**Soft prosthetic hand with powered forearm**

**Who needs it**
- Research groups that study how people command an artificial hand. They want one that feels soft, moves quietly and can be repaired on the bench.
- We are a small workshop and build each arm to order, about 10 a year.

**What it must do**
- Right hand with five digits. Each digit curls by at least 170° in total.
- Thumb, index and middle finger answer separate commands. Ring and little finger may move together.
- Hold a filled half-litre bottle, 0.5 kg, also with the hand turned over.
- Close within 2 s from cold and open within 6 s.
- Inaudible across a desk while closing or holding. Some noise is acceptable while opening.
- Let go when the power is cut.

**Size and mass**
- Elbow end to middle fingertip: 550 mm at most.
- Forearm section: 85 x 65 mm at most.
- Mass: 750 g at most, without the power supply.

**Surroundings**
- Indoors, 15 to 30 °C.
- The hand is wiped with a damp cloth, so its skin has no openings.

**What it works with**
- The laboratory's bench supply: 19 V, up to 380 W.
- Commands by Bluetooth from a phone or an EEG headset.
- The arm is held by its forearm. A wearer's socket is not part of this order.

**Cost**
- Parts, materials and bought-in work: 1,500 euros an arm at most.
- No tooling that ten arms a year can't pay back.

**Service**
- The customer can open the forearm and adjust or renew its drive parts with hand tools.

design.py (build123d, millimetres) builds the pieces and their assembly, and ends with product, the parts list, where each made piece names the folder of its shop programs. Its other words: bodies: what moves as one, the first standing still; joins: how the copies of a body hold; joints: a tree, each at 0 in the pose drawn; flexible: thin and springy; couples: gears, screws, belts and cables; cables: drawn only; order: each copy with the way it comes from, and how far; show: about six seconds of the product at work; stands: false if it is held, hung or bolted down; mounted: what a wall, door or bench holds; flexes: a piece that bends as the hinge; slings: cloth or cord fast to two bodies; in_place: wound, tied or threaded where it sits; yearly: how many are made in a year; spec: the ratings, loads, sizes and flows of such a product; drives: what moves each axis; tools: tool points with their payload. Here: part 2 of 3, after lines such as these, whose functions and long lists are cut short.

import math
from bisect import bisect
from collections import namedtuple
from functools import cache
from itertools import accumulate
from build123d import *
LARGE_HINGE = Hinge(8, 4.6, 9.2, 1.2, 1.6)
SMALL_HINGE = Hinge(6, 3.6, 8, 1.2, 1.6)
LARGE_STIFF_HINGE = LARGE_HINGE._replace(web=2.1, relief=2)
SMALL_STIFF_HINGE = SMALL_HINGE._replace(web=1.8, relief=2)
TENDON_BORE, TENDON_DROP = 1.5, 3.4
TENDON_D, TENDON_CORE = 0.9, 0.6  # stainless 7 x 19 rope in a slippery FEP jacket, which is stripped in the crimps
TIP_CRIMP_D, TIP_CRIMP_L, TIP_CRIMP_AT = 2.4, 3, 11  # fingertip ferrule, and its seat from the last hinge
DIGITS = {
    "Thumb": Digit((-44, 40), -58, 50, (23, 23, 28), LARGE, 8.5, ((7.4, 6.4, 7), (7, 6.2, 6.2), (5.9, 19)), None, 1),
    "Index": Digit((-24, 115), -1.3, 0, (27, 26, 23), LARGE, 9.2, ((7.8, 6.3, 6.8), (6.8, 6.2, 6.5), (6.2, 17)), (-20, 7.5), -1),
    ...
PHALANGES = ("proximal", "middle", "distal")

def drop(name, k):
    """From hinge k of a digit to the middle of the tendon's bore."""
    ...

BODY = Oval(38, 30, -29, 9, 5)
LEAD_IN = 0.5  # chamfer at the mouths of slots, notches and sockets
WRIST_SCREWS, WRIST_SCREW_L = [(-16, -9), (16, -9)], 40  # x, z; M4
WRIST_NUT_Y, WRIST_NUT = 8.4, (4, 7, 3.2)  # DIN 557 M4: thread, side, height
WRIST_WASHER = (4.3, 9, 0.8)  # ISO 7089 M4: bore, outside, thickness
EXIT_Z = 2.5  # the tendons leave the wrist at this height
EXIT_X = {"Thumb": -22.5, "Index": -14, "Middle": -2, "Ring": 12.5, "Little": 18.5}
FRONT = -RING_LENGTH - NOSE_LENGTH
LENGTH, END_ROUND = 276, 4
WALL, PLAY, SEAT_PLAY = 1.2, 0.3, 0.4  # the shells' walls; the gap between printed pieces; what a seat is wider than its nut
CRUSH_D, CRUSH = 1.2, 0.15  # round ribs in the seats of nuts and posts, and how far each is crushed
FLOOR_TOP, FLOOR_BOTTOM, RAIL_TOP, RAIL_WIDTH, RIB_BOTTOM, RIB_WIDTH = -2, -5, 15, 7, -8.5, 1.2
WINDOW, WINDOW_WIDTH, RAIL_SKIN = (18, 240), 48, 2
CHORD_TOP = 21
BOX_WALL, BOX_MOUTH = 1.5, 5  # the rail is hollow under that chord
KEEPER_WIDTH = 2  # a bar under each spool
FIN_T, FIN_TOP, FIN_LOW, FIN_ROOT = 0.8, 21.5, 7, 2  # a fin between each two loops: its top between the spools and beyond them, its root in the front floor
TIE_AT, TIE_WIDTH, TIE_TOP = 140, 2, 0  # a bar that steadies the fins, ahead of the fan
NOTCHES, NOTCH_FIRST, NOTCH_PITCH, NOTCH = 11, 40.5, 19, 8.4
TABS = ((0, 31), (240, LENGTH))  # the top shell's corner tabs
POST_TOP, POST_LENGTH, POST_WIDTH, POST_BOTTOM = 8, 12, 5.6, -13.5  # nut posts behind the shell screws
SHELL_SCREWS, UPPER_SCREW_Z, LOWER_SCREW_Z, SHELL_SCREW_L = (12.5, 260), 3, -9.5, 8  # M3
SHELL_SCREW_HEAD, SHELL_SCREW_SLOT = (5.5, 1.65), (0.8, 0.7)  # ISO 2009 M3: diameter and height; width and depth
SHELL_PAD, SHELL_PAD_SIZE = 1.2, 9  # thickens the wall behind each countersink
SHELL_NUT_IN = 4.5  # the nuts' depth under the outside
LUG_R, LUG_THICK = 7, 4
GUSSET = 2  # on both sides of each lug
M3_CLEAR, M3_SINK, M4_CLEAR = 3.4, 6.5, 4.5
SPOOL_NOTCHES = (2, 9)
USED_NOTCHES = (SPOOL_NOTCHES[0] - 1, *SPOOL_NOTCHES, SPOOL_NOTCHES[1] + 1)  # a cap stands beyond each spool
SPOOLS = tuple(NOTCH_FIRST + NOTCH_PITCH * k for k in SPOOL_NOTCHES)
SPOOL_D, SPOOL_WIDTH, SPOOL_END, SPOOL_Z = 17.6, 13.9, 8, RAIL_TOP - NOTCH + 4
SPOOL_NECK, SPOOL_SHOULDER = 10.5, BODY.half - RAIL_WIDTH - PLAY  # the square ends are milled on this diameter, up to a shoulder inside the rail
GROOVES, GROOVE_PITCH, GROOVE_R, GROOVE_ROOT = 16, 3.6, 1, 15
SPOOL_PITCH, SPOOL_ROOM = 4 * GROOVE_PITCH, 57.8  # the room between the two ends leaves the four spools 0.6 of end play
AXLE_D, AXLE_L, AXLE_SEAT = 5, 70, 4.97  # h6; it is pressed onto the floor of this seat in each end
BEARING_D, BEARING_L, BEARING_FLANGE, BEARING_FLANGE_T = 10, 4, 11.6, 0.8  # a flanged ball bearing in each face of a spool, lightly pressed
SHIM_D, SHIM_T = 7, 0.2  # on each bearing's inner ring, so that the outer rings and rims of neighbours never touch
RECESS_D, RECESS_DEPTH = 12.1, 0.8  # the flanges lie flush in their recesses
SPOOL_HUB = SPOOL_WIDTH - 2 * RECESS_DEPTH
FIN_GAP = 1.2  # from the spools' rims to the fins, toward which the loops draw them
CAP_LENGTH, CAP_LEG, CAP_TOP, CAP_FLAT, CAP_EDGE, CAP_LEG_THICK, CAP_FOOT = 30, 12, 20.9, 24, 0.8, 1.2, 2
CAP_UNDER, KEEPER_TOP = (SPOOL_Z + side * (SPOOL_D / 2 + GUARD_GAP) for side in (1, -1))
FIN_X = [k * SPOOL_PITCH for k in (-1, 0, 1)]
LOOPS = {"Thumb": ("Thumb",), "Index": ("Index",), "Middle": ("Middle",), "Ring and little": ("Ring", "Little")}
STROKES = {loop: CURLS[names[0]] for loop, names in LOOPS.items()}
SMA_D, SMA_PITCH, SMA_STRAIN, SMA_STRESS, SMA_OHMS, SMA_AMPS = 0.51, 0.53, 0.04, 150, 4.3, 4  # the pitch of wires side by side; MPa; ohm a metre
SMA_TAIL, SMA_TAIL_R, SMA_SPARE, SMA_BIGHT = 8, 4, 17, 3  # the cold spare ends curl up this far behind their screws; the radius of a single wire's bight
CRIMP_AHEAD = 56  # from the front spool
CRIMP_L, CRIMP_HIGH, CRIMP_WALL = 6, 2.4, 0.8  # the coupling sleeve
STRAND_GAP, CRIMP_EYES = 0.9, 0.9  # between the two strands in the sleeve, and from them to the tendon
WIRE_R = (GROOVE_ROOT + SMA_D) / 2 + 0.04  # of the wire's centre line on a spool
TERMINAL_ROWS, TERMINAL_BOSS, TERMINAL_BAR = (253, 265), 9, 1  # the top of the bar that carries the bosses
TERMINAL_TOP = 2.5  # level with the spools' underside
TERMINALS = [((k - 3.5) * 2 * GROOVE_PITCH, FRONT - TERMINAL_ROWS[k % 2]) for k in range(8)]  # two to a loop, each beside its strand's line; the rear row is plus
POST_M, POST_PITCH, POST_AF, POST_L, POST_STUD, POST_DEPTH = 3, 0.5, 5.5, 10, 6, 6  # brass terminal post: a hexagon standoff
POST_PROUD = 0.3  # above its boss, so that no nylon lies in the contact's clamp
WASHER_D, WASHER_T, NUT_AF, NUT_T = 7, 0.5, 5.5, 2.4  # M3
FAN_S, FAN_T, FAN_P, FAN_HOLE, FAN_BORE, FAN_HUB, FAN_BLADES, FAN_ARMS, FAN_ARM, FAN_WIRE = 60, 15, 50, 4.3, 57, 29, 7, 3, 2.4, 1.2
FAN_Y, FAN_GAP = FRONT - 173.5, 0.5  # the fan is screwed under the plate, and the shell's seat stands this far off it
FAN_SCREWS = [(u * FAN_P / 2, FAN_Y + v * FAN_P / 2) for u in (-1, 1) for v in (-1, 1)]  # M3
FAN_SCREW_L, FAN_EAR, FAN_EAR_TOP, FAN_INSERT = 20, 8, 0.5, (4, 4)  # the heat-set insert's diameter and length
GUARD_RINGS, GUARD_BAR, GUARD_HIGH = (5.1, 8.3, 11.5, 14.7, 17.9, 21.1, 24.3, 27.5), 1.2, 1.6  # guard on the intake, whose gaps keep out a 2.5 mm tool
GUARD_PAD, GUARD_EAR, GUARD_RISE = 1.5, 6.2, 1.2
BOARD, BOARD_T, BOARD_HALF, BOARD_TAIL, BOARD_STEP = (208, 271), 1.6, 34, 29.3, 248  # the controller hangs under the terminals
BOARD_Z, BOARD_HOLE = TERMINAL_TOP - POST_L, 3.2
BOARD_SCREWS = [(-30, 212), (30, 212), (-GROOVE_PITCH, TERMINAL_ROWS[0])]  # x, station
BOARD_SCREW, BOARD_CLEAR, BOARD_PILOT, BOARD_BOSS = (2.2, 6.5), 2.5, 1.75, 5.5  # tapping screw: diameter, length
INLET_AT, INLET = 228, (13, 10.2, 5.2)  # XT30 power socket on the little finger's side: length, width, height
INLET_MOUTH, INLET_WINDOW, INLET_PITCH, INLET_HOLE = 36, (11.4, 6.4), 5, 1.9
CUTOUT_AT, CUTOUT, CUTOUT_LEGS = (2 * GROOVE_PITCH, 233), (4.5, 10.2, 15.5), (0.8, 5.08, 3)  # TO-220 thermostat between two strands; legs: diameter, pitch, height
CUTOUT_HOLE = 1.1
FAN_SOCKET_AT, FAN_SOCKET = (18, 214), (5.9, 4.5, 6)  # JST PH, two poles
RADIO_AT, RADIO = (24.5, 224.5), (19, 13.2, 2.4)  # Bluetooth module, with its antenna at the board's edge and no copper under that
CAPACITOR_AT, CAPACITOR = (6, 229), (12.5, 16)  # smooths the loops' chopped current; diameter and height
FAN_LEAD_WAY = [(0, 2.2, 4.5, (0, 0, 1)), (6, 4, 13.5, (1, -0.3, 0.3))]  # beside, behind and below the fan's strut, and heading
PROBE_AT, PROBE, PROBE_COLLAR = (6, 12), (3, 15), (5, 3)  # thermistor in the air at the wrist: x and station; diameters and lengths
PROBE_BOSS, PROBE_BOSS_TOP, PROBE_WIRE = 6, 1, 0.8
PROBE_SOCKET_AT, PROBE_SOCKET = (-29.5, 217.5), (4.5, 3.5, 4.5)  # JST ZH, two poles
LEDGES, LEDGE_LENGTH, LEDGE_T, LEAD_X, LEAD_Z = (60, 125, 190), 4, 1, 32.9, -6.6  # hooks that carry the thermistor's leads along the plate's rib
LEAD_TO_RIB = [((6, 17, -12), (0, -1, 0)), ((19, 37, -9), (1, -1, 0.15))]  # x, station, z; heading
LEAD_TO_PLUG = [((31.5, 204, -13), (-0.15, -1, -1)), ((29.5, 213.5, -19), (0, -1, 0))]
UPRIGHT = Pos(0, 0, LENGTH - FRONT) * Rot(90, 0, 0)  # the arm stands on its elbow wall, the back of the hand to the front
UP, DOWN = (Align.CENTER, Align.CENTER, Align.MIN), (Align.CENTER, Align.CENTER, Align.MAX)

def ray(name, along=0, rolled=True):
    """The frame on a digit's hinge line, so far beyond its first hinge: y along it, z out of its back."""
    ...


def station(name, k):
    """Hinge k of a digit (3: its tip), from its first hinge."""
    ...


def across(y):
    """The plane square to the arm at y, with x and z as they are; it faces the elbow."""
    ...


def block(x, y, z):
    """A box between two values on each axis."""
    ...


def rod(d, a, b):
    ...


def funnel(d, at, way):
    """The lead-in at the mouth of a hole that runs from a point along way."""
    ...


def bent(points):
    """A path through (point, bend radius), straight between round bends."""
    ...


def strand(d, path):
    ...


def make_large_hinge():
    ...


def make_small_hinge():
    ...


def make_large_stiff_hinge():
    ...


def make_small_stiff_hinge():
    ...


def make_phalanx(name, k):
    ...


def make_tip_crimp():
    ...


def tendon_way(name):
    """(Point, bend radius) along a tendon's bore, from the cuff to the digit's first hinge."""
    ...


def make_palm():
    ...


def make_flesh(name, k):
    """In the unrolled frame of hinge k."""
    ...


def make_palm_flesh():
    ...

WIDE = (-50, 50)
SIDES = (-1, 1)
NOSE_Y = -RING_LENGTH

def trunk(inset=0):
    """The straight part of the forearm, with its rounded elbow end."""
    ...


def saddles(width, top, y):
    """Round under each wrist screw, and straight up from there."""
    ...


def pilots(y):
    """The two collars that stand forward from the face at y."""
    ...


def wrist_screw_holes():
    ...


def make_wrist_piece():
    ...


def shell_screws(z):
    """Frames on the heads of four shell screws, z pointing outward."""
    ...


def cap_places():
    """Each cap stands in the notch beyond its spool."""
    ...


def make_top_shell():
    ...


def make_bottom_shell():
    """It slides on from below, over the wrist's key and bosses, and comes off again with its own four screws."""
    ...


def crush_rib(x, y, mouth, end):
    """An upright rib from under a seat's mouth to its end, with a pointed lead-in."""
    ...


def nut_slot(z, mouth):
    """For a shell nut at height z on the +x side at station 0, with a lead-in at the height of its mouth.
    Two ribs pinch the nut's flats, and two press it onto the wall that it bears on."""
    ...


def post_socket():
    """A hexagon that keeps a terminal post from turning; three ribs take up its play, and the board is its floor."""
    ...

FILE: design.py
def probe_seat():
    """A round hole with three ribs; the probe comes from below, and its collar stops on the floor."""
    d = PROBE[0]
    with BuildPart() as seat:
        add(rod(d + SEAT_PLAY, (0, 0, FLOOR_BOTTOM), (0, 0, PROBE_BOSS_TOP)))
        add(funnel(d + SEAT_PLAY, (0, 0, FLOOR_BOTTOM), (0, 0, 1)))
        for place in PolarLocations(d / 2 - CRUSH + CRUSH_D / 2, 3).local_locations:
            add(crush_rib(place.position.X, place.position.Y, FLOOR_BOTTOM, PROBE_BOSS_TOP), mode=Mode.SUBTRACT)
    return seat.part


def fins():
    """Walls between the loops from the front floor to the terminal block, cut away round the spools; ahead of those they follow the crimps' lines."""
    front, rear, room = FRONT - SPOOLS[0], FRONT - SPOOLS[1], SPOOL_D / 2 + FIN_GAP
    lines, root = [crimp_plane(loop) for loop in LOOPS], FRONT - WINDOW[0] + FIN_ROOT
    with BuildPart() as walls:
        for x, left, right in zip(FIN_X, lines, lines[1:]):
            ahead = sum(line.origin.X + (root - line.origin.Y) * line.y_dir.X / line.y_dir.Y for line in (left, right)) / 2
            with BuildSketch(Plane.XY.offset(FLOOR_TOP)):
                middle = [(ahead, root), (x, front + room), (x, FRONT - TERMINAL_ROWS[0] + TERMINAL_BOSS / 2 + PLAY)]
                Polygon(*[(u - FIN_T / 2, y) for u, y in middle], *[(u + FIN_T / 2, y) for u, y in reversed(middle)], align=None)
            extrude(amount=FIN_LOW - FLOOR_TOP, dir=(0, 0, 1))
            add(block((x - FIN_T / 2, x + FIN_T / 2), (front - room, rear + room), (FIN_LOW, FIN_TOP)))
        with BuildSketch(Plane.YZ):
            with Locations((front, SPOOL_Z), (rear, SPOOL_Z)):
                Circle(room)
                Rectangle(2 * room, FIN_TOP, align=(Align.CENTER, Align.MIN))
        extrude(amount=BODY.half, both=True, mode=Mode.SUBTRACT)
    return walls.part


@cache
def make_central_plate():
    inner, recess = BODY.half - RAIL_WIDTH, BODY.half - WALL - PLAY  # the rails' inner faces; the faces behind the shells' walls
    start, end = TABS[0][1] + PLAY, TABS[1][0] - PLAY
    with BuildPart() as side:
        with BuildSketch(Plane.YZ.offset(inner)):  # the rail swings down to the nut posts at both ends
            for post, tooth, way in ((SHELL_SCREWS[0], start, 1), (SHELL_SCREWS[1], end, -1)):
                with BuildLine():
                    near, far = FRONT - post - way * POST_LENGTH / 2, FRONT - tooth
                    Polyline((far, RAIL_TOP), (far, FLOOR_TOP), (near, FLOOR_TOP), (near, POST_TOP), (far + way * (RAIL_TOP - POST_TOP), POST_TOP))
                    TangentArc((far + way * (RAIL_TOP - POST_TOP), POST_TOP), (far, RAIL_TOP), tangent=(-way, 0))
                make_face()
        extrude(amount=recess - inner, dir=(1, 0, 0))
        add(block((inner, BODY.half), (FRONT - start, FRONT - end), (FLOOR_TOP, RAIL_TOP)))
        for used in (True, False):  # only the notches of spools and caps go right through; a wall shuts the others from outside
            with BuildSketch(Plane.YZ.offset(inner)):
                with Locations(*[(FRONT - NOTCH_FIRST - NOTCH_PITCH * k, RAIL_TOP) for k in range(NOTCHES) if (k in USED_NOTCHES) == used]):
                    Rectangle(NOTCH, NOTCH, align=(Align.CENTER, Align.MAX))
                    Trapezoid(NOTCH + 2 * LEAD_IN, LEAD_IN, 45, rotation=180, align=(Align.CENTER, Align.MIN))
            extrude(amount=RAIL_WIDTH if used else RAIL_WIDTH - RAIL_SKIN, mode=Mode.SUBTRACT)
        tooth = NOTCH / 2 + LEAD_IN  # the chord runs from the tooth behind one spool to the tooth ahead of the other
        add(block((inner, recess), (FRONT - SPOOLS[0] - tooth, FRONT - SPOOLS[1] + tooth), (RAIL_TOP, CHORD_TOP)) & trunk(WALL + PLAY))
        # between the teeth that the spools' ends bear on, the rail is a closed box, which its powder leaves at both ends
        first, last = SPOOLS[0] + NOTCH_PITCH - NOTCH / 2, SPOOLS[1] - NOTCH_PITCH + NOTCH / 2
        add(block((inner + BOX_WALL, BODY.half - BOX_WALL), (FRONT - first, FRONT - last), (FLOOR_TOP, RAIL_TOP - NOTCH - RAIL_SKIN)), mode=Mode.SUBTRACT)
        # cored from inside: the rail beyond the spools, the box's two mouths, and every tooth that no spool bears on
        for near, far in ((start + RAIL_SKIN, SPOOLS[0] - NOTCH_PITCH / 2), (first, first + BOX_MOUTH), (last - BOX_MOUTH, last), (SPOOLS[1] + NOTCH_PITCH / 2, end - RAIL_SKIN)):
            add(block((inner, BODY.half - RAIL_SKIN), (FRONT - near, FRONT - far), (FLOOR_TOP, RAIL_TOP - NOTCH - RAIL_SKIN)), mode=Mode.SUBTRACT)
        free = [k + 0.5 for k in range(NOTCHES - 1) if k not in (SPOOL_NOTCHES[0], SPOOL_NOTCHES[1] - 1)]
        with BuildSketch(Plane.YZ.offset(inner)):
            with Locations(*[(FRONT - NOTCH_FIRST - NOTCH_PITCH * k, RAIL_TOP - RAIL_SKIN) for k in free]):
                Rectangle(NOTCH_PITCH - NOTCH - 2 * RAIL_SKIN, NOTCH - RAIL_SKIN, align=(Align.CENTER, Align.MAX))
        extrude(amount=RAIL_WIDTH - RAIL_SKIN, mode=Mode.SUBTRACT)
        add(block((recess - RIB_WIDTH, recess), (FRONT - SHELL_SCREWS[0] - POST_LENGTH / 2, FRONT - SHELL_SCREWS[1] + POST_LENGTH / 2), (RIB_BOTTOM, FLOOR_BOTTOM)))  # locates the bottom shell
        face, (x, z) = recess - SHELL_PAD, WRIST_SCREWS[-1]
        for near in (x - LUG_R, x + LUG_R - GUSSET):
            with BuildSketch(Plane.YZ.offset(near)):
                Polygon((FRONT, FLOOR_BOTTOM), (FRONT, POST_BOTTOM), (FRONT - LUG_THICK, POST_BOTTOM), (FRONT - WINDOW[0], FLOOR_BOTTOM), align=None)
            extrude(amount=GUSSET, dir=(1, 0, 0))
        add(block((x + LUG_R - GUSSET, face), (FRONT, FRONT - SHELL_SCREWS[0] + POST_LENGTH / 2), (POST_BOTTOM, FLOOR_BOTTOM)))  # ties the lug to the nut post and the rail
        for at in SHELL_SCREWS:
            for z, foot, top in ((UPPER_SCREW_Z, FLOOR_TOP, POST_TOP), (LOWER_SCREW_Z, FLOOR_BOTTOM, POST_BOTTOM)):
                add(block((face - POST_WIDTH, face), (FRONT - at - POST_LENGTH / 2, FRONT - at + POST_LENGTH / 2), (foot, top)))
                add(nut_slot(z, top).moved(Pos(0, FRONT - at, 0)), mode=Mode.SUBTRACT)
                add(rod(M3_CLEAR, (BODY.half, FRONT - at, z), (face - POST_WIDTH, FRONT - at, z)), mode=Mode.SUBTRACT)
    with BuildPart() as plate:
        add(trunk() & block(WIDE, (FRONT, FRONT - LENGTH), (FLOOR_BOTTOM, FLOOR_TOP)))
        add(block((-WINDOW_WIDTH / 2, WINDOW_WIDTH / 2), (FRONT - WINDOW[0], FRONT - WINDOW[1]), WIDE), mode=Mode.SUBTRACT)
        add([side.part, side.part.mirror(Plane.YZ)])
        extrude(saddles(2 * LUG_R, FLOOR_BOTTOM, FRONT), amount=LUG_THICK)  # lugs for the wrist screws
        add(pilots(FRONT))
        add(wrist_screw_holes(), mode=Mode.SUBTRACT)
        add([rod(WRIST_WASHER[1] + 2 * PLAY, (x, FRONT - LUG_THICK, z), (x, FRONT - WINDOW[0], z)) for x, z in WRIST_SCREWS], mode=Mode.SUBTRACT)  # room for the washers
        with BuildSketch(Plane.XY.offset(FLOOR_BOTTOM)):  # keeper bars
            with Locations(*[(0, FRONT - at) for at in SPOOLS]):
                Rectangle(2 * inner, KEEPER_WIDTH)
        extrude(amount=KEEPER_TOP - FLOOR_BOTTOM)
        add([fins(), block((-inner, inner), (FRONT - TIE_AT - TIE_WIDTH / 2, FRONT - TIE_AT + TIE_WIDTH / 2), (FLOOR_BOTTOM, TIE_TOP))])
        probe = Pos(PROBE_AT[0], FRONT - PROBE_AT[1], 0)
        add(rod(PROBE_BOSS, (0, 0, FLOOR_TOP), (0, 0, PROBE_BOSS_TOP)).moved(probe))
        add(probe_seat().moved(probe), mode=Mode.SUBTRACT)
        for at in LEDGES:  # hooks for the thermistor's leads
            along, lip = (FRONT - at - LEDGE_LENGTH / 2, FRONT - at + LEDGE_LENGTH / 2), FAN_S / 2 + FAN_GAP
            add([block((lip, recess), along, (RIB_BOTTOM, RIB_BOTTOM + LEDGE_T)), block((lip, lip + LEDGE_T), along, (RIB_BOTTOM, FLOOR_BOTTOM - PROBE_WIRE - PLAY))])
        with BuildSketch(Plane.XY.offset(FLOOR_BOTTOM)):  # ears for the fan's inserts
            with Locations(*FAN_SCREWS):
                Circle(FAN_EAR / 2)
        extrude(amount=FAN_EAR_TOP - FLOOR_BOTTOM)
        add([rod(FAN_INSERT[0], (x, y, FLOOR_BOTTOM), (x, y, FAN_EAR_TOP)) for x, y in FAN_SCREWS], mode=Mode.SUBTRACT)
        with BuildSketch(Plane.XY.offset(FLOOR_TOP)):  # the terminal block: a bar from rail to rail, and a boss for each post
            with Locations((0, FRONT - sum(TERMINAL_ROWS) / 2)):
                Rectangle(2 * inner, TERMINAL_ROWS[1] - TERMINAL_ROWS[0])
        extrude(amount=TERMINAL_BAR - FLOOR_TOP)
        with BuildSketch(Plane.XY.offset(FLOOR_TOP)):
            with Locations(*TERMINALS):
                Circle(TERMINAL_BOSS / 2)
        extrude(amount=TERMINAL_TOP - POST_PROUD - FLOOR_TOP)
        with Locations(*TERMINALS):
            add(post_socket(), mode=Mode.SUBTRACT)
        with BuildSketch(Plane.XY.offset(BOARD_Z)):  # bosses for the board
            with Locations(*[(x, FRONT - at) for x, at in BOARD_SCREWS]):
                Circle(BOARD_BOSS / 2)
        extrude(amount=TERMINAL_BAR - BOARD_Z)
        add([rod(BOARD_PILOT, (x, FRONT - at, BOARD_Z), (x, FRONT - at, BOARD_Z + BOARD_SCREW[1])) for x, at in BOARD_SCREWS], mode=Mode.SUBTRACT)
    return plate.part


def groove_x(k):
    return (k - (GROOVES - 1) / 2) * GROOVE_PITCH


@cache
def make_spool():
    """Along x, with the four grooves of one loop; its two ball bearings sit on the axle."""
    with BuildPart() as spool:
        with BuildSketch() as profile:
            with Locations((0, BEARING_D / 2)):
                Rectangle(SPOOL_WIDTH, (SPOOL_D - BEARING_D) / 2, align=(Align.CENTER, Align.MIN))
            with GridLocations(SPOOL_WIDTH, 0, 2, 1):
                Rectangle(2 * RECESS_DEPTH, RECESS_D, mode=Mode.SUBTRACT)
            chamfer(profile.vertices().group_by(Axis.Y)[0], LEAD_IN)
            with Locations((0, SPOOL_D / 2)):
                with GridLocations(GROOVE_PITCH, 0, 4, 1):
                    SlotOverall(SPOOL_D - GROOVE_ROOT, 2 * GROOVE_R, rotation=90, mode=Mode.SUBTRACT)
        revolve(axis=Axis.X)
    return spool.part


@cache
def make_spool_end():
    """Along x, from the face that the outer bearing's shim lies against; its square lies in a rail's notch."""
    length, collar, depth = (x - SPOOL_ROOM / 2 for x in (BODY.half, SPOOL_SHOULDER, AXLE_L / 2))
    with BuildPart() as end:
        with BuildSketch() as profile:
            Rectangle(length, SPOOL_NECK / 2, align=(Align.MIN, Align.MIN))
            Rectangle(depth, AXLE_SEAT / 2, align=(Align.MIN, Align.MIN), mode=Mode.SUBTRACT)
            corners = profile.vertices().group_by(Axis.X)
            chamfer([corners[0].sort_by(Axis.Y)[0], corners[-1].sort_by(Axis.Y)[-1]], LEAD_IN)
        revolve(axis=Axis.X)
        with BuildSketch(Plane.YZ.offset(collar)):
            Circle(SPOOL_D / 2)
            Rectangle(SPOOL_END, SPOOL_END, mode=Mode.SUBTRACT)
        extrude(amount=length - collar, mode=Mode.SUBTRACT)
    return end.part


@cache
def make_spool_cap():
    """Its lugs lie in the notch next to a spool, at the origin, and its roof reaches over the spool toward -y."""
    half, front, core = BODY.half - RAIL_WIDTH - PLAY, SPOOL_END / 2, SPOOL_END / 2 - CAP_LEG_THICK
    with BuildPart() as cap:
        with BuildSketch(across(front)):
            Polygon((-half, CAP_UNDER), (half, CAP_UNDER), (half, CAP_UNDER + CAP_EDGE), (CAP_FLAT, CAP_TOP), (-CAP_FLAT, CAP_TOP), (-half, CAP_UNDER + CAP_EDGE), align=None)
        extrude(amount=CAP_LENGTH, dir=(0, -1, 0))
        for side in SIDES:
            add(block((side * (half - CAP_LEG_THICK), side * half), (front, front - CAP_LEG), (CAP_FOOT, CAP_UNDER)))
            add(block((side * half, side * BODY.half), (front, -front), (SPOOL_Z - front, SPOOL_Z + front)))
            add(block((0, side * (BODY.half - CAP_LEG_THICK)), (core, -core), (SPOOL_Z - core, SPOOL_Z + core)), mode=Mode.SUBTRACT)  # the lug is cored from inside
    return cap.part


def crimp_plane(loop):
    """At the rear face of a loop's coupling crimp, y along the taut line from under the front spool to the wrist."""
    k = list(LOOPS).index(loop)
    start = Vector(groove_x(4 * k + 1.5), FRONT - SPOOLS[0], SPOOL_Z - WIRE_R)
    way = (Vector(sum(EXIT_X[name] for name in LOOPS[loop]) / len(LOOPS[loop]), NOSE_Y, EXIT_Z + CRIMP_EYES) - start).normalized()
    side = way.cross(Vector(0, 0, 1))
    return Plane(start + way * CRIMP_AHEAD, x_dir=side, z_dir=side.cross(way))


def clamped_end(x, y, side, double):
    """(Point, bend radius) along a wire's spare end, up to its clamp on one side of the screw at x, y. The washer lies level, on wire at both sides:
    a double strand parts round the screw, and a single wire comes back from a wide bight under the washer's far side."""
    lying, beside, tail = TERMINAL_TOP + SMA_D / 2, side * GROOVE_PITCH / 2, y - SMA_TAIL
    if double:
        return [((x + beside, tail, lying + SMA_SPARE), 0), ((x + beside, tail, lying), SMA_TAIL_R)]
    wide = side * (SMA_BIGHT + PLAY)
    return [((x - beside, y + WASHER_D / 2, lying), 0), ((x - beside, tail, lying), SMA_TAIL_R), ((x - wide, tail, lying + SMA_SPARE), SMA_BIGHT),
            ((x + wide, tail, lying + SMA_SPARE), SMA_BIGHT), ((x + beside, tail, lying), SMA_TAIL_R)]


def wire_paths(loop):
    """Each wire runs from its clamp under both spools, once round them, and straight on into the crimp."""
    k, place, count = list(LOOPS).index(loop), crimp_plane(loop), len(LOOPS[loop])
    front, rear = (FRONT - at for at in SPOOLS)
    radius = WIRE_R + 0.1 * (count - 1)  # two wires side by side lie a little higher in their groove
    over, under, lying = SPOOL_Z + radius, SPOOL_Z - radius, TERMINAL_TOP + SMA_D / 2
    paths = []
    for side, (x, y) in zip(SIDES, TERMINALS[2 * k : 2 * k + 2]):
        for n in range(count):
            outer, inner = (groove_x(4 * k + 1.5 + side * step) + side * (n - (count - 1) / 2) * SMA_PITCH for step in (1.5, 0.5))
            in_crimp = lambda along: place.from_local_coords((side * (STRAND_GAP / 2 + n * SMA_PITCH), along, 0))
            if n < count - 1:  # the inner one of two crosses over to the far side of the screw
                clamp = [*clamped_end(x, y, -side, True), ((x - side * GROOVE_PITCH / 2, y + WASHER_D / 2, lying), 20), ((outer, rear - radius, under), 50)]
            else:
                clamp = clamped_end(x, y, side, count > 1)
            paths.append(bent([
                *clamp, ((outer, front + radius, under), radius - 0.02), ((outer, front + radius, over), radius - 0.02),
                ((inner, rear - radius, over), radius - 0.02), ((inner, rear - radius, under), radius - 0.02),
                ((inner, front + radius, under), 50), (in_crimp(-STROKES[loop] - 2), 200), (in_crimp(CRIMP_L), 0)]))
    return paths


@cache
def make_sma_loop(loop):
    with BuildPart() as wires:
        add([strand(SMA_D, path) for path in wire_paths(loop)])
    return wires.part


def make_coupling_crimp(digits=1):
    """A flattened sleeve: the ends of both strands lie in its upper eye, the stripped tendons in the lower."""
    wires = STRAND_GAP + 2 * (digits - 1) * SMA_PITCH
    with BuildPart() as crimp:
        with BuildSketch(across(0)):
            with Locations((0, -CRIMP_EYES / 2)):
                SlotOverall(wires + SMA_D + 2 * CRIMP_WALL, CRIMP_HIGH)
            SlotCenterToCenter(wires, SMA_PITCH, mode=Mode.SUBTRACT)
            with Locations(*[((n - (digits - 1) / 2) * TENDON_D, -CRIMP_EYES) for n in range(digits)]):
                Circle(TENDON_CORE / 2, mode=Mode.SUBTRACT)
        extrude(amount=-CRIMP_L)
    return crimp.part


def make_board():
    """The bare controller board, parts side up; its origin is on the arm's axis at the plate's front edge."""
    with BuildPart() as board:
        with BuildSketch():
            Polygon(*board_outline(), align=None)
            with Locations(*[(-x, y - FRONT) for x, y in TERMINALS]):
                Circle(BOARD_HOLE / 2, mode=Mode.SUBTRACT)
            with Locations(*[(-x, -at) for x, at in BOARD_SCREWS]):
                Circle(BOARD_CLEAR / 2, mode=Mode.SUBTRACT)
            with Locations(*[(INLET[0] - INLET_MOUTH, side * INLET_PITCH / 2 - INLET_AT) for side in SIDES]):
                Circle(INLET_HOLE / 2, mode=Mode.SUBTRACT)
            with Locations(*[(-CUTOUT_AT[0], side * CUTOUT_LEGS[1] / 2 - CUTOUT_AT[1]) for side in SIDES]):
                Circle(CUTOUT_HOLE / 2, mode=Mode.SUBTRACT)
        extrude(amount=BOARD_T, dir=(0, 0, 1))
    return board.part


def board_outline():
    front, rear = BOARD
    half = [(BOARD_HALF, -front), (BOARD_HALF, -BOARD_STEP), (BOARD_TAIL, -BOARD_STEP - BOARD_HALF + BOARD_TAIL), (BOARD_TAIL, -rear)]
    return [(-x, y) for x, y in half] + half[::-1]


# ================================================================ bought parts
def hexagon(af, height):
    with BuildPart() as prism:
        Cylinder(0.58 * af, height, align=UP)
        chamfer(prism.edges().filter_by(GeomType.CIRCLE), 0.07 * af)
        with BuildSketch():
            RegularPolygon(af / 2, 6, major_radius=False)
        extrude(amount=height, mode=Mode.INTERSECT)
    return prism.part


def shank(d, length):
    with BuildPart() as pin:
        Cylinder(d / 2, length, align=DOWN)
        chamfer(pin.edges().group_by(Axis.Z)[0], 0.12 * d)
    return pin.part


def make_retaining_screw():  # ISO 4017 M3 x 6
    with BuildPart() as screw:
        add([hexagon(NUT_AF, 2), shank(3, 6)])
    return screw.part


def make_wrist_screw():  # ISO 4762 M4 x 40
    with BuildPart() as screw:
        Cylinder(3.5, 4, align=UP)
        chamfer(screw.edges().group_by(Axis.Z)[-1], 0.4)
        add(shank(4, WRIST_SCREW_L))
        with BuildSketch(Plane.XY.offset(4)):
            RegularPolygon(1.5, 6, major_radius=False)
        extrude(amount=-2.2, mode=Mode.SUBTRACT)
    return screw.part


def make_shell_screw():  # ISO 2009 M3 x 8
    (head, height), (slot, depth) = SHELL_SCREW_HEAD, SHELL_SCREW_SLOT
    with BuildPart() as screw:
        Cylinder(head / 2, height, align=DOWN)
        chamfer(screw.edges().group_by(Axis.Z)[0], (head - 3) / 2)
        add(shank(3, SHELL_SCREW_L))
        Box(head, slot, depth, align=DOWN, mode=Mode.SUBTRACT)
    return screw.part


def make_fan_screw():  # ISO 7380 M3 x 20
    with BuildPart() as screw:
        with BuildSketch(Plane.XZ):
            with BuildLine():
                Polyline((1.15, 1.65), (0, 1.65), (0, 0), (2.85, 0), (2.85, 0.25))
                RadiusArc((2.85, 0.25), (1.15, 1.65), -3.7)
            make_face()
        revolve(axis=Axis.Z)
        add(shank(3, FAN_SCREW_L))
        with BuildSketch(Plane.XY.offset(1.65)):
            RegularPolygon(1, 6, major_radius=False)
        extrude(amount=-1.1, mode=Mode.SUBTRACT)
    return screw.part


def make_board_screw():  # ISO 7049 ST 2.2 x 6.5
    d, length = BOARD_SCREW
    with BuildPart() as screw:
        Cylinder(2.1, 1.8, align=UP)
        fillet(screw.edges().group_by(Axis.Z)[-1], 0.8)
        Cylinder(d / 2, length - 0.8 * d, align=DOWN)
        with Locations((0, 0, -length)):
            Cone(0.2, d / 2, 0.8 * d, align=UP)
        with Locations((0, 0, 1.8)):
            for turn in (0, 90):
                Box(2, 0.5, 1, rotation=(0, 0, turn), align=DOWN, mode=Mode.SUBTRACT)
    return screw.part


def make_spool_axle():
    with BuildPart() as axle:
        Cylinder(AXLE_D / 2, AXLE_L, rotation=(0, 90, 0))
        chamfer(axle.edges().filter_by(GeomType.CIRCLE), LEAD_IN)
    return axle.part


def make_spool_bearing():
    """The underside of its flange lies on z = 0; the shim on its inner ring stands proud."""
    with BuildPart() as bearing:
        Cylinder(BEARING_D / 2, BEARING_L - BEARING_FLANGE_T, align=DOWN)
        chamfer(bearing.edges().group_by(Axis.Z)[0], 0.15)
        Cylinder(BEARING_FLANGE / 2, BEARING_FLANGE_T, align=UP)
        Cylinder(SHIM_D / 2, BEARING_FLANGE_T + SHIM_T, align=UP)
        Hole(AXLE_D / 2 + 0.005)  # slides on the axle
    return bearing.part


def make_fan_insert():  # brass, heat-set, M3
    with BuildPart() as insert:
        Cylinder(FAN_INSERT[0] / 2, FAN_INSERT[1], align=DOWN)
        Hole(1.5)
    return insert.part


def make_wrist_nut():
    d, side, height = WRIST_NUT
    with BuildPart() as nut:
        Box(side, side, height, align=UP)
        Hole(d / 2)
    return nut.part


def make_nut():  # ISO 4032 M3
    with BuildPart() as nut:
        add(hexagon(NUT_AF, NUT_T))
        Hole(1.5)
    return nut.part


def make_washer(bore=3.2, outside=WASHER_D, thickness=WASHER_T):  # ISO 7089, or DIN 137 pressed flat
    with BuildPart() as washer:
        Cylinder(outside / 2, thickness, align=UP)
        Hole(bore / 2)
    return washer.part


def make_terminal_post():
    with BuildPart() as post:
        Cylinder(0.59 * POST_AF, POST_L, align=UP)
        chamfer(post.edges().filter_by(GeomType.CIRCLE), 0.08 * POST_AF)  # turned ends, which cut the hexagon's corners
        with BuildSketch():
            RegularPolygon(POST_AF / 2, 6, major_radius=False, rotation=30)
        extrude(amount=POST_L, mode=Mode.INTERSECT)
        with Locations((0, 0, POST_L)):
            Cylinder(POST_M / 2, POST_DEPTH, align=DOWN, mode=Mode.SUBTRACT)  # female thread, at its major diameter
        Cylinder(POST_M / 2 - 0.65 * POST_PITCH, 1.5 * POST_PITCH, align=DOWN)  # undercut
        with Locations((0, 0, -1.5 * POST_PITCH)):
            Cylinder(POST_M / 2, POST_STUD - 1.5 * POST_PITCH, align=DOWN)  # stud
        chamfer(post.edges().group_by(Axis.Z)[0], 0.6 * POST_PITCH)
    return post.part

def make_fan_frame():
    """The outlet face, with the struts, lies on z = 0; the leads leave at -y."""
    with BuildPart() as frame:
        with BuildSketch():
            RectangleRounded(FAN_S, FAN_S, (FAN_S - FAN_P) * 0.42)
            Circle(FAN_BORE / 2, mode=Mode.SUBTRACT)
            with GridLocations(FAN_P, FAN_P, 2, 2):
                Circle(FAN_HOLE / 2, mode=Mode.SUBTRACT)
        extrude(amount=FAN_T)
        with BuildSketch():
            Circle(FAN_HUB / 2)
            with PolarLocations((FAN_BORE + FAN_HUB) / 4, FAN_ARMS, -90):
                Rectangle((FAN_BORE - FAN_HUB) / 2 + 1.5, 2 * FAN_WIRE + 1.4)
        extrude(amount=FAN_ARM)
        add(block((-FAN_WIRE - 0.05, FAN_WIRE + 0.05), (1 - FAN_HUB / 2, -FAN_S), (0, FAN_WIRE + 0.1)), mode=Mode.SUBTRACT)  # the leads' channel
    return frame.part


def make_fan_rotor():
    low, high = FAN_ARM + 0.4, FAN_T - 0.5
    tall, tip = high - low - 0.8, FAN_BORE / 2 - 0.8
    with BuildPart() as blade:
        for r, lean in ((FAN_HUB / 2 - 0.6, 48), (tip + 2, 28)):
            c, s = math.cos(math.radians(lean)), math.sin(math.radians(lean))
            half = tall / s / 2 * 0.94
            with BuildSketch(Plane((r, 0, (low + high) / 2), (0, c, s), (1, 0, 0))):
                with BuildLine():
                    ThreePointArc((-half, 0), (0, half * 0.14 + 0.9), (half, 0))
                    ThreePointArc((half, 0), (0, half * 0.14), (-half, 0))
                make_face()
        loft()
        with Locations((0, 0, low)):
            Cylinder(tip, high - low, align=UP, mode=Mode.INTERSECT)
    with BuildPart() as rotor:
        with Locations((0, 0, low)):
            Cylinder(FAN_HUB / 2, high - low, align=UP)
        fillet(rotor.edges().group_by(Axis.Z)[-1], 1.2)
        with PolarLocations(0, FAN_BLADES):
            add(blade.part)
    return rotor.part


def make_fan_guard():
    """Its four ears lie on the fan at z = 0; rings and spokes stand off the rotor."""
    with BuildPart() as guard:
        with BuildSketch(Plane.XY.offset(GUARD_RISE)):
            for radius in reversed(GUARD_RINGS):
                Circle(radius + GUARD_BAR / 2)
                Circle(radius - GUARD_BAR / 2, mode=Mode.SUBTRACT)
            with PolarLocations(0, 2, 45, 180):
                Rectangle(FAN_P * math.sqrt(2) - GUARD_EAR, 1.5 * GUARD_BAR)
            with PolarLocations(0, 2, 0, 180):
                Rectangle(2 * GUARD_RINGS[-1], GUARD_BAR)
        extrude(amount=GUARD_HIGH)
        with BuildSketch():
            with PolarLocations(FAN_P / math.sqrt(2), 4, 45):
                Circle(GUARD_EAR / 2)
                Rectangle(GUARD_EAR, GUARD_EAR, align=(Align.MAX, Align.CENTER))
                Circle(M3_CLEAR / 2, mode=Mode.SUBTRACT)
        extrude(amount=GUARD_PAD)
    return guard.part


def make_cutout():
    """A bimetal thermostat in a TO-220 case, upright on its two legs, which pass through the board."""
    (thick, wide, high), (leg, pitch, rise) = CUTOUT, CUTOUT_LEGS
    with BuildPart() as cutout:
        with Locations((0, 0, rise)):
            Box(thick, wide, 0.6 * high, align=UP)
        add(block((thick / 2 - 1.3, thick / 2), (-wide / 2, wide / 2), (rise, rise + high)))  # sensing tab
        add(rod(3.6, (0, 0, rise + high - 2.8), (thick, 0, rise + high - 2.8)), mode=Mode.SUBTRACT)
        add([rod(leg, (0, side * pitch / 2, rise), (0, side * pitch / 2, -BOARD_T - 1)) for side in SIDES])
    return cutout.part


def make_power_socket():
    """XT30, lying on the board with its mouth toward -x; the two cut corners key the plug."""
    length, width, height = INLET
    with BuildPart() as socket:
        with BuildSketch(Plane.YZ) as face:
            Rectangle(width, height, align=(Align.CENTER, Align.MIN))
            chamfer(face.vertices().group_by(Axis.X)[-1], 1.4)
        extrude(amount=length)
        with BuildSketch(Plane.YZ):
            offset(face.sketch_local, -0.6, kind=Kind.INTERSECTION)
            with Locations(*[(side * INLET_PITCH / 2, height / 2) for side in SIDES]):
                Circle(1, mode=Mode.SUBTRACT)
        extrude(amount=length / 2, mode=Mode.SUBTRACT)
    return socket.part


def make_radio():
    """A Bluetooth module, flat on the board."""
    with BuildPart() as radio:
        Box(*RADIO, align=UP)
    return radio.part


def make_capacitor():
    """Upright on the board."""
    d, high = CAPACITOR
    with BuildPart() as capacitor:
        Cylinder(d / 2, high, align=UP)
        fillet(capacitor.edges().group_by(Axis.Z)[-1], 0.8)
    return capacitor.part


def make_socket(size):
    """A JST header, upright on the board."""
    with BuildPart() as socket:
        Box(*size, align=UP)
        with Locations((0, 0, 2)):
            add(make_plug(size, 0), mode=Mode.SUBTRACT)
    return socket.part


def make_plug(size, grip=0.05):
    length, width, height = size
    with BuildPart() as plug:
        Box(length - 1 + grip, width - 1.5, height - 0.5, align=UP)
        Box(1.2, width / 2, height - 0.5, align=(Align.CENTER, Align.MIN, Align.MIN))  # key
    return plug.part


def make_probe():
    """A thermistor in a closed steel tube, above the sleeve from which its leads come."""
    with BuildPart() as probe:
        Cylinder(PROBE[0] / 2, PROBE[1], align=UP)
        fillet(probe.edges().group_by(Axis.Z)[-1], PROBE[0] / 3)
        Cylinder(PROBE_COLLAR[0] / 2, PROBE_COLLAR[1], align=DOWN)
    return probe.part


# ================================================================ assembly
def on_bone(name, k, along=0):
    return UPRIGHT * ray(name, station(name, k) + along)


def on_flesh(name, k):
    return UPRIGHT * ray(name, station(name, k), rolled=False)


HINGES = [(name, k) for name in DIGITS for k in range(3)]
HINGE_NAMES = {LARGE_HINGE: "Large hinge", SMALL_HINGE: "Small hinge", LARGE_STIFF_HINGE: "Large stiff hinge", SMALL_STIFF_HINGE: "Small stiff hinge"}
HINGED = {h: [(name, k) for name, k in HINGES if DIGITS[name].hinges[k] == h] for h in HINGE_NAMES}  # the joints that take each kind
FAN_PLACE = UPRIGHT * Pos(0, FAN_Y, FLOOR_BOTTOM) * Rot(0, 180, 0)  # it blows up through the loops and out of the vents
BOARD_PLACE = UPRIGHT * Pos(0, FRONT, BOARD_Z) * Rot(0, 180, 0)
FAN_SOCKET_PLACE = BOARD_PLACE * Pos(FAN_SOCKET_AT[0], -FAN_SOCKET_AT[1], BOARD_T)
PROBE_SOCKET_PLACE = BOARD_PLACE * Pos(PROBE_SOCKET_AT[0], -PROBE_SOCKET_AT[1], BOARD_T)
PROBE_PLACE = UPRIGHT * Pos(PROBE_AT[0], FRONT - PROBE_AT[1], FLOOR_BOTTOM)
SHELL_SCREW_PLACES = [UPRIGHT * place for z in (LOWER_SCREW_Z, UPPER_SCREW_Z) for place in shell_screws(z)]
WRIST_SCREW_PLACES = [UPRIGHT * Pos(x, FRONT - LUG_THICK, z) * Rot(90, 0, 0) for x, z in WRIST_SCREWS]
AXLE_PLACES = [UPRIGHT * Pos(0, FRONT - at, SPOOL_Z) for at in SPOOLS]
SPOOL_PLACES = [place * Pos(groove_x(4 * k + 1.5), 0, 0) for place in AXLE_PLACES for k in range(len(LOOPS))]
on_terminals = lambda z: [UPRIGHT * Pos(x, y, z) for x, y in TERMINALS]
under_fan = lambda z: [UPRIGHT * Pos(x, y, z) * Rot(0, 180, 0) for x, y in FAN_SCREWS]

if __name__ == "__main__":
    shell_screw, wrist_screw, wrist_nut, wrist_washer = make_shell_screw(), make_wrist_screw(), make_wrist_nut(), make_washer(*WRIST_WASHER)
    post, nut, washer, retaining_screw = make_terminal_post(), make_nut(), make_washer(), make_retaining_screw()
    tip_crimp, coupling_crimp = make_tip_crimp(), make_coupling_crimp()
    fan_insert, fan_screw, board_screw = make_fan_insert(), make_fan_screw(), make_board_screw()
    spool_axle, spool_bearing = make_spool_axle(), make_spool_bearing()
    assembly = Compound(children=[
        UPRIGHT * make_bottom_shell(),  # Bottom shell-1
        UPRIGHT * make_central_plate(),  # Central plate-1
        UPRIGHT * make_top_shell(),  # Top shell-1
        UPRIGHT * make_wrist_piece(),  # Wrist piece-1
        UPRIGHT * make_palm(),  # Palm-1
        UPRIGHT * make_palm_flesh(),  # Palm flesh-1
        on_bone("Thumb", 0) * make_phalanx("Thumb", 0),  # Thumb proximal phalanx-1
        on_bone("Thumb", 1) * make_phalanx("Thumb", 1),  # Thumb middle phalanx-1
        on_bone("Thumb", 2) * make_phalanx("Thumb", 2),  # Thumb distal phalanx-1
        on_flesh("Thumb", 0) * make_flesh("Thumb", 0),  # Thumb CMC flesh-1
        on_flesh("Thumb", 1) * make_flesh("Thumb", 1),  # Thumb MCP flesh-1
        on_flesh("Thumb", 2) * make_flesh("Thumb", 2),  # Thumb IP flesh-1
        on_bone("Index", 0) * make_phalanx("Index", 0),  # Index proximal phalanx-1
        on_bone("Index", 1) * make_phalanx("Index", 1),  # Index middle phalanx-1
        on_bone("Index", 2) * make_phalanx("Index", 2),  # Index distal phalanx-1
        on_flesh("Index", 0) * make_flesh("Index", 0),  # Index MCP flesh-1
        on_flesh("Index", 1) * make_flesh("Index", 1),  # Index PIP flesh-1
        on_flesh("Index", 2) * make_flesh("Index", 2),  # Index DIP flesh-1
        on_bone("Middle", 0) * make_phalanx("Middle", 0),  # Middle proximal phalanx-1
        on_bone("Middle", 1) * make_phalanx("Middle", 1),  # Middle middle phalanx-1
        on_bone("Middle", 2) * make_phalanx("Middle", 2),  # Middle distal phalanx-1
        on_flesh("Middle", 0) * make_flesh("Middle", 0),  # Middle MCP flesh-1
        on_flesh("Middle", 1) * make_flesh("Middle", 1),  # Middle PIP flesh-1
        on_flesh("Middle", 2) * make_flesh("Middle", 2),  # Middle DIP flesh-1
        on_bone("Ring", 0) * make_phalanx("Ring", 0),  # Ring proximal phalanx-1
        on_bone("Ring", 1) * make_phalanx("Ring", 1),  # Ring middle phalanx-1
        on_bone("Ring", 2) * make_phalanx("Ring", 2),  # Ring distal phalanx-1
        on_flesh("Ring", 0) * make_flesh("Ring", 0),  # Ring MCP flesh-1
        on_flesh("Ring", 1) * make_flesh("Ring", 1),  # Ring PIP flesh-1
        on_flesh("Ring", 2) * make_flesh("Ring", 2),  # Ring DIP flesh-1
        on_bone("Little", 0) * make_phalanx("Little", 0),  # Little proximal phalanx-1
        on_bone("Little", 1) * make_phalanx("Little", 1),  # Little middle phalanx-1
        on_bone("Little", 2) * make_phalanx("Little", 2),  # Little distal phalanx-1
        on_flesh("Little", 0) * make_flesh("Little", 0),  # Little MCP flesh-1
        on_flesh("Little", 1) * make_flesh("Little", 1),  # Little PIP flesh-1
        on_flesh("Little", 2) * make_flesh("Little", 2),  # Little DIP flesh-1
        *[on_bone(name, k) * make_large_hinge() for name, k in HINGED[LARGE_HINGE]],  # Large hinge
        on_bone("Little", 0) * make_small_hinge(),  # Small hinge-1
        *[on_bone(name, k) * make_large_stiff_hinge() for name, k in HINGED[LARGE_STIFF_HINGE]],  # Large stiff hinge
        *[on_bone(name, k) * make_small_stiff_hinge() for name, k in HINGED[SMALL_STIFF_HINGE]],  # Small stiff hinge
        *[on_bone(name, 2, TIP_CRIMP_AT) * Pos(0, 0, -TENDON_DROP) * tip_crimp for name in DIGITS],  # Fingertip crimp
        *[UPRIGHT * Pos(x, WRIST_NUT_Y, z) * Rot(-90, 0, 0) * wrist_nut for x, z in WRIST_SCREWS],  # Wrist nut
        *[place * wrist_washer for place in WRIST_SCREW_PLACES],  # Wrist washer
        *[place * Pos(0, 0, WRIST_WASHER[2]) * wrist_screw for place in WRIST_SCREW_PLACES],  # Wrist screw
        *[place * Pos(0, 0, SHELL_SCREW_HEAD[1] - (M3_SINK - 3) / 2) * shell_screw for place in SHELL_SCREW_PLACES],  # Shell screw
        *[place * Pos(0, 0, -SHELL_NUT_IN - NUT_T) * nut for place in SHELL_SCREW_PLACES],  # Shell nut
        *[place * spool_axle for place in AXLE_PLACES],  # Spool axle
        *[place * Rot(0, 0, 90 - 90 * side) * Pos(SPOOL_ROOM / 2, 0, 0) * make_spool_end() for place in AXLE_PLACES for side in SIDES],  # Spool end
        *[place * make_spool() for place in SPOOL_PLACES],  # Spool
        *[place * Rot(0, 90 * side, 0) * Pos(0, 0, SPOOL_HUB / 2) * spool_bearing for place in SPOOL_PLACES for side in SIDES],  # Spool bearing
        *[UPRIGHT * place * make_spool_cap() for place in cap_places()],  # Spool cap
        UPRIGHT * make_sma_loop("Thumb"),  # Thumb SMA loop-1
        UPRIGHT * make_sma_loop("Index"),  # Index SMA loop-1
        UPRIGHT * make_sma_loop("Middle"),  # Middle SMA loop-1
        UPRIGHT * make_sma_loop("Ring and little"),  # Ring and little SMA loop-1
        *[UPRIGHT * crimp_plane(loop).location * coupling_crimp for loop in ("Thumb", "Index", "Middle")],  # Coupling crimp
        UPRIGHT * crimp_plane("Ring and little").location * make_coupling_crimp(2),  # Double coupling crimp-1
        *[place * post for place in on_terminals(BOARD_Z)],  # Terminal post
        *[place * washer for place in on_terminals(BOARD_Z - BOARD_T - WASHER_T)],  # Spring washer
        *[place * nut for place in on_terminals(BOARD_Z - BOARD_T - WASHER_T - NUT_T)],  # Post nut
        *[place * washer for place in on_terminals(TERMINAL_TOP + SMA_D)],  # Terminal washer
        *[place * washer for place in on_terminals(TERMINAL_TOP + SMA_D + WASHER_T)],  # Spring washer
        *[place * retaining_screw for place in on_terminals(TERMINAL_TOP + SMA_D + 2 * WASHER_T)],  # Retaining screw
        BOARD_PLACE * make_board(),  # Controller board-1
        BOARD_PLACE * Pos(-INLET_MOUTH, -INLET_AT, BOARD_T) * make_power_socket(),  # Power socket-1
        BOARD_PLACE * Pos(RADIO_AT[0], -RADIO_AT[1], BOARD_T) * make_radio(),  # Bluetooth module-1
        BOARD_PLACE * Pos(CAPACITOR_AT[0], -CAPACITOR_AT[1], BOARD_T) * make_capacitor(),  # Smoothing capacitor-1
        *[BOARD_PLACE * Pos(-x, -at, BOARD_T) * board_screw for x, at in BOARD_SCREWS],  # Board screw
        UPRIGHT * Pos(CUTOUT_AT[0], FRONT - CUTOUT_AT[1], BOARD_Z) * make_cutout(),  # Thermal cut-out-1
        PROBE_PLACE * make_probe(),  # Wrist thermistor-1
        PROBE_SOCKET_PLACE * make_socket(PROBE_SOCKET),  # Thermistor socket-1
        PROBE_SOCKET_PLACE * Pos(0, 0, 2) * make_plug(PROBE_SOCKET),  # Thermistor plug-1
        FAN_SOCKET_PLACE * make_socket(FAN_SOCKET),  # Fan socket-1
        FAN_SOCKET_PLACE * Pos(0, 0, 2) * make_plug(FAN_SOCKET),  # Fan plug-1
        FAN_PLACE * make_fan_frame(),  # Fan frame-1
        FAN_PLACE * make_fan_rotor(),  # Fan rotor-1
        FAN_PLACE * Pos(0, 0, FAN_T) * make_fan_guard(),  # Fan guard-1
        *[place * fan_insert for place in under_fan(FLOOR_BOTTOM)],  # Fan insert
        *[place * fan_screw for place in under_fan(FLOOR_BOTTOM - FAN_T - GUARD_PAD)],  # Fan screw
    ])


# ================================================================ product
def spot(place, *local):
    """A point of a placed frame, in the product's frame."""
    return [round(v, 3) for v in (place * Pos(*local)).position]


def way(place, *local):
    return [round(v, 5) for v in (place * Pos(*local)).position - place.position]


def copies(piece, count, first=1):
    return [f"{piece}-{k}" for k in range(first, first + count)]


def made(name, material, finish, **more):
    return {name: {"folder": name.lower().replace(" ", "_"), "material": material, "finish": finish, **more}}


def thread(male, d, pitch, start, end):
    return {"male": male, "d": d, "pitch": pitch, "from": [0, 0, start], "to": [0, 0, end]}


def put(names, local, travel, place=UPRIGHT):
    return {"put": [names] if isinstance(names, str) else names, "from": way(place, *local), "travel": travel}


def joint_name(name, k):
    return f"{name} {(('CMC', 'MCP', 'IP') if name == 'Thumb' else ('MCP', 'PIP', 'DIP'))[k]}"


def bone(name, k):
    return f"{name} {PHALANGES[k]} phalanx-1" if k >= 0 else "Palm-1"


def flesh(name, k):
    return f"{joint_name(name, k)} flesh-1" if k >= 0 else "Palm flesh-1"


def hinge(name, k):
    h = DIGITS[name].hinges[k]
    return f"{HINGE_NAMES[h]}-{HINGED[h].index((name, k)) + 1}"


def link(name, k):
    return f"{name} {PHALANGES[k]}".lower() if k >= 0 else "forearm"


def axis(name, k):
    return joint_name(name, k).lower()


def tip_crimp_of(name):
    return f"Fingertip crimp-{list(DIGITS).index(name) + 1}"


def pull(loop):
    return f"{loop.lower()} pull"


def tendon(loop, name):
    """From the coupling crimp through wrist piece, palm and phalanges to the fingertip's ferrule."""
    crimp, beside = UPRIGHT * crimp_plane(loop).location, (LOOPS[loop].index(name) - (len(LOOPS[loop]) - 1) / 2) * TENDON_D
    points = [[pull(loop), spot(crimp, beside, y, -CRIMP_EYES), way(crimp, 0, 1, 0)] for y in (1, CRIMP_L)]
    points.append(["forearm", spot(UPRIGHT, EXIT_X[name], NOSE_Y, EXIT_Z), way(UPRIGHT, 0, 1, 0)])
    bore = bent(tendon_way(name)).edges()
    for edge, t in ((bore[0], 0), (bore[1], 0), (bore[1], 1), (bore[2], 1 - drop(name, 0) / bore[2].length)):
        points.append(["forearm", spot(UPRIGHT, *(edge @ t)), way(UPRIGHT, *(edge % t))])
    for k in range(3):
        near, far = drop(name, k), drop(name, k + 1)
        end = DIGITS[name].lengths[k] - far if k < 2 else TIP_CRIMP_AT + TIP_CRIMP_L
        points += [[link(name, k), spot(on_bone(name, k), 0, y, -z), way(on_bone(name, k), 0, 1, 0)] for y, z in ((near, near), (end, far))]
    return {"d": TENDON_CORE, "finish": "steel", "through": points}  # drawn without its clear jacket


def fan_lead(x, colour):
    """From the fan's strut, down behind its frame and into its plug."""
    lead = [(FAN_PLACE, (x, -FAN_HUB / 2, FAN_WIRE / 2), (0, -1, 0)), (FAN_PLACE, (x, -FAN_S / 2 + 1, FAN_WIRE / 2), (0, -1, 0)),
            *((FAN_PLACE, (x + u, -FAN_S / 2 - v, w), d) for u, v, w, d in FAN_LEAD_WAY),
            (FAN_SOCKET_PLACE, (x * 2 / FAN_WIRE, 0, FAN_SOCKET[2] + 1.5), (0, 0, -1))]
    return {"d": FAN_WIRE, "finish": colour, "through": [["forearm", spot(place, *at), way(place, *to)] for place, at, to in lead]}


def probe_lead(side):
    """From the thermistor across to the plate's rib, along its hooks past the fan, and under the board into its plug."""
    apart = side * (PROBE_WIRE + 0.1) / 2
    hooked = [((LEAD_X, at, LEAD_Z), (0, -1, 0)) for at in (LEDGES[0] - LEDGE_LENGTH, LEDGES[-1] + LEDGE_LENGTH)]
    run = [((*PROBE_AT, FLOOR_BOTTOM - PROBE_COLLAR[1]), (0, 0, -1)), *LEAD_TO_RIB, *hooked, *LEAD_TO_PLUG]
    lead = [*((UPRIGHT, (u + apart, FRONT - v, w), d) for (u, v, w), d in run), (PROBE_SOCKET_PLACE, (-apart, 0, PROBE_SOCKET[2] + 1.5), (0, 0, -1))]
    return {"d": PROBE_WIRE, "finish": "white plastic", "through": [["forearm", spot(place, *at), way(place, *to)] for place, at, to in lead]}


def digit_steps(name):
    """Hinges and bones slide together sideways, from the knuckle outward."""
    place, steps = on_bone(name, 0), [{"put": [hinge(name, 0)]}]
    for k in range(3):
        steps.append(put(bone(name, k), (-1, 0, 0), 15, place))
        if k < 2:
            steps.append(put(hinge(name, k + 1), (-1, 0, 0), 15, place))
    return {"group": name.lower(), "steps": steps}


def bearings(n):
    return copies("Spool bearing", 2, 2 * n - 1)


def spool_steps(n):
    """A ball bearing is pressed into each face."""
    return {"group": f"spool {n}", "steps": [{"put": [f"Spool-{n}"]}, *(put(bearing, (side, 0, 0), BEARING_L) for bearing, side in zip(bearings(n), SIDES))]}


def axle_steps(n):
    """Four spools are strung on an axle; its second end is pressed on while the flats of both lie on one plate."""
    first, second = copies("Spool end", 2, 2 * n - 1)
    return {"group": f"axle {n}", "steps": [{"put": [first]}, put(f"Spool axle-{n}", (1, 0, 0), 10),
                                            *(put(f"@spool {4 * n - 3 + k}", (1, 0, 0), AXLE_L) for k in range(4)), put(second, (1, 0, 0), 10)]}


def grip(seconds, **shares):
    return {"move": {pull(loop): round(STROKES[loop] * shares.get(loop.split()[0].lower(), 0), 1) for loop in LOOPS}, "seconds": seconds}


SILICONE = "clear frosted silicone"
SMA = f"shape memory alloy wire actuator, trained nickel-titanium {SMA_D} mm, {SMA_AMPS} A a wire, {SMA_STRAIN:.0%} stroke, at least 3.4% in lasting use, crimped"
FAN = "axial fan 60 x 60 x 15 with brushless motor, 12 V, 0.13 A, 28 m3/h"
CRIMPS = [*copies("Coupling crimp", 3), "Double coupling crimp-1"]
SPOOL_NUMBERS = range(1, len(SPOOL_PLACES) + 1)
VOLTS = 19
PAYLOAD = 0.5

# Stroke: from clamp to crimp a strand is 549 mm long on average, and shortens by 21.9 mm. With all digits curled, 0.8 mm of that go into the warm plate,
#         0.9 into the spools and their axles, 0.3 into the tendon and 0.6 into the hinge webs; 19.3 are left for the 15.6 that a finger needs, and the thumb's 18.3 (13 in a grip).
#         In its first cycles the hot wire beds 0.1 mm into its grooves, on which it then bears with 9 MPa; the retaining screws take that up.
STRAND = sum(TERMINAL_ROWS) / 2 - NUT_AF / 2 - SPOOLS[1] + 3 * (SPOOLS[1] - SPOOLS[0]) + 2 * math.pi * WIRE_R + CRIMP_AHEAD
LOOP_OHMS = round(2 * STRAND * SMA_OHMS / 1000, 1)
# Pull, for each digit: 61 N in the wires and 55 N at the crimp; the thumb's bent bore leaves it 49 N. A full curl takes 25 N (thumb 26, little finger 14).
# Shares: web and flesh give a finger's joints about 100, 130 and 120 Nmm/rad, the thumb's 150, 135 and 120. A free index ends at 76, 57 and 61 degrees,
#         the thumb at 74, 56 and 65; their pads meet when the thumb has drawn 11 mm and the index 14.7.
#         What the wire keeps of its stroke is drawn through the clamps after the first cycles; if it comes back by 3% only, a finger still curls 178 degrees.
SMA_PULL = round(2 * math.pi * (SMA_D / 2) ** 2 * SMA_STRESS)
SPOOL_FRICTION, GUIDE_WRAP = 0.3, 0.1  # dry and worn, in the grooves; the wire rolls round both spools, and slides only in its turn toward the wrist
SPOOL_DRAG = 4  # N, of the bearings' grease and the wire's own bending
BEARING_LOSS = 0.002 * AXLE_D / 2 / WIRE_R
TENDON_PULL = round(SMA_PULL * ((1 - BEARING_LOSS) / (1 + BEARING_LOSS)) ** 2 * math.exp(-SPOOL_FRICTION * GUIDE_WRAP) - SPOOL_DRAG)

product = {
    "name": "Soft silicone prosthetic hand with SMA forearm",
    "yearly": 10,
    "pieces": {
        **made("Bottom shell", "PA12", "#1428c8 plastic"),
        **made("Central plate", "PA12", "#c8bc48 plastic"),
        **made("Top shell", "PA12", "#1428c8 plastic"),
        **made("Wrist piece", "ABS", "white plastic"),  # it closes the warm forearm, and PLA would creep under its screws
        **made("Palm", "PLA", "white plastic"),
        **made("Palm flesh", "silicone", SILICONE),
        **{key: value for name, k in HINGES for key, value in made(bone(name, k)[:-2], "PLA", "#b0103a plastic" if name == "Index" else "white plastic").items()},
        **made("Ring proximal phalanx", "PLA", "white plastic", folder="index_proximal_phalanx"),  # the index finger's shape, in white
        **{key: value for name, k in HINGES for key, value in made(flesh(name, k)[:-2], "silicone", SILICONE).items()},
        **{key: value for name in HINGE_NAMES.values() for key, value in made(name, "TPU", "#3c6484 plastic", flexible=True).items()},
        **made("Spool", "PC", "#a02010 plastic"),
        **made("Spool end", "PC", "#a02010 plastic"),
        **made("Spool cap", "PA12", "light grey plastic"),  # it lies over hot wire
        **made("Controller board", "FR4", "green"),
        **{f"{loop} SMA loop": {"bought": SMA, "material": "nickel-titanium", "finish": "dark grey steel", "grams": 1.6 * len(names), "flexible": True}
           for loop, names in LOOPS.items()},
        "Coupling crimp": {"bought": SMA, "material": "copper", "finish": "copper", "grams": 0.25},
        "Double coupling crimp": {"bought": SMA, "material": "copper", "finish": "copper", "grams": 0.35},
        "Fingertip crimp": {"bought": f"crimp ferrule {TIP_CRIMP_D} x {TIP_CRIMP_L} for {TENDON_CORE} mm wire rope", "material": "copper", "finish": "copper"},
        "Spool axle": {"bought": f"precision shaft {AXLE_D} h6 x {AXLE_L}, stainless, hardened and ground, ends chamfered", "material": "stainless steel 420, hardened", "finish": "ground steel"},
        "Spool bearing": {"bought": f"flanged ball bearing MF105ZZ, {AXLE_D} x {BEARING_D} x {BEARING_L}, PFPE grease, with a shim {AXLE_D} x {SHIM_D} x {SHIM_T}", "material": "steel",
                          "finish": "steel", "grams": 1.5},  # polycarbonate bears this grease
        "Wrist nut": {"bought": "square nut DIN 557 M4", "material": "steel", "finish": "zinc steel", "threads": [thread(False, 4, 0.7, 0, WRIST_NUT[2])]},
        "Wrist screw": {"bought": f"ISO4762 M4x{WRIST_SCREW_L}"},  # with a locking patch
        "Wrist washer": {"bought": "ISO7089 M4"},
        "Shell nut": {"bought": "ISO4032 M3"},
        "Shell screw": {"bought": f"slotted countersunk screw ISO 2009 M3 x {SHELL_SCREW_L}, with locking patch", "material": "steel", "finish": "zinc steel",
                        "threads": [thread(True, 3, 0.5, -SHELL_SCREW_HEAD[1], -SHELL_SCREW_L)]},
        "Terminal post": {"bought": "male-female hexagon standoff M3 x 10 + 6, 5.5 across flats, brass", "material": "brass", "finish": "brass", "grams": 2.22,
                          "threads": [thread(True, POST_M, POST_PITCH, -1.5 * POST_PITCH, -POST_STUD), thread(False, POST_M, POST_PITCH, POST_L, POST_L - POST_DEPTH)]},
        "Post nut": {"bought": "ISO4032 M3"},
        "Spring washer": {"bought": "DIN137 M3"},
        "Terminal washer": {"bought": "ISO7089 M3"},
        "Retaining screw": {"bought": "ISO4017 M3x6"},  # with its spring washer and terminal washer captive on it
        "Board screw": {"bought": "TAPPING {}x{}".format(*BOARD_SCREW)},
        "Thermal cut-out": {"bought": "bimetal thermostat 67L060, TO-220, opens at 60 C, 48 V, 0.5 A", "material": "pps and nickel-plated copper", "finish": "black plastic", "grams": 1.6},
        "Power socket": {"bought": "XT30PW-M power connector, two poles, 15 A lasting, 30 A peak", "material": "nylon and brass", "finish": "yellow plastic", "grams": 1.5},
        "Bluetooth module": {"bought": "ESP32-MINI-1 module, Bluetooth 4.2 classic and low energy, with antenna", "material": "fr4 and steel", "finish": "steel", "grams": 1.5},
        "Smoothing capacitor": {"bought": "electrolytic capacitor 680 uF 35 V, low impedance, 2 A ripple, {} x {}".format(*CAPACITOR), "material": "aluminium", "finish": "black plastic", "grams": 3},
        "Wrist thermistor": {"bought": "NTC thermistor probe 10 kohm B3435, steel tube {} x {}, with two leads".format(*PROBE), "material": "stainless steel", "finish": "steel", "grams": 0.5},
        "Thermistor socket": {"bought": "JST ZH header B2B-ZR, two poles, 1 A", "material": "nylon", "finish": "white plastic"},
        "Thermistor plug": {"bought": "JST ZH plug ZHR-2, two poles, 1 A", "material": "nylon", "finish": "white plastic"},
        "Fan socket": {"bought": "JST PH header B2B-PH-K, two poles, 2 A", "material": "nylon", "finish": "white plastic"},
        "Fan plug": {"bought": "JST PH plug PHR-2, two poles, 2 A", "material": "nylon", "finish": "white plastic"},
        "Fan frame": {"bought": FAN, "material": "pbt, glass-filled", "finish": "black plastic", "grams": 24.4},
        "Fan rotor": {"bought": FAN, "material": "pbt, glass-filled, on a steel ring magnet", "finish": "dark grey plastic", "grams": 16.8},
        **made("Fan guard", "PA12", "black plastic"),
        "Fan insert": {"bought": f"INSERT M3x{FAN_INSERT[1]}"},
        "Fan screw": {"bought": f"ISO7380 M3x{FAN_SCREW_L}"},  # with a locking patch
    },
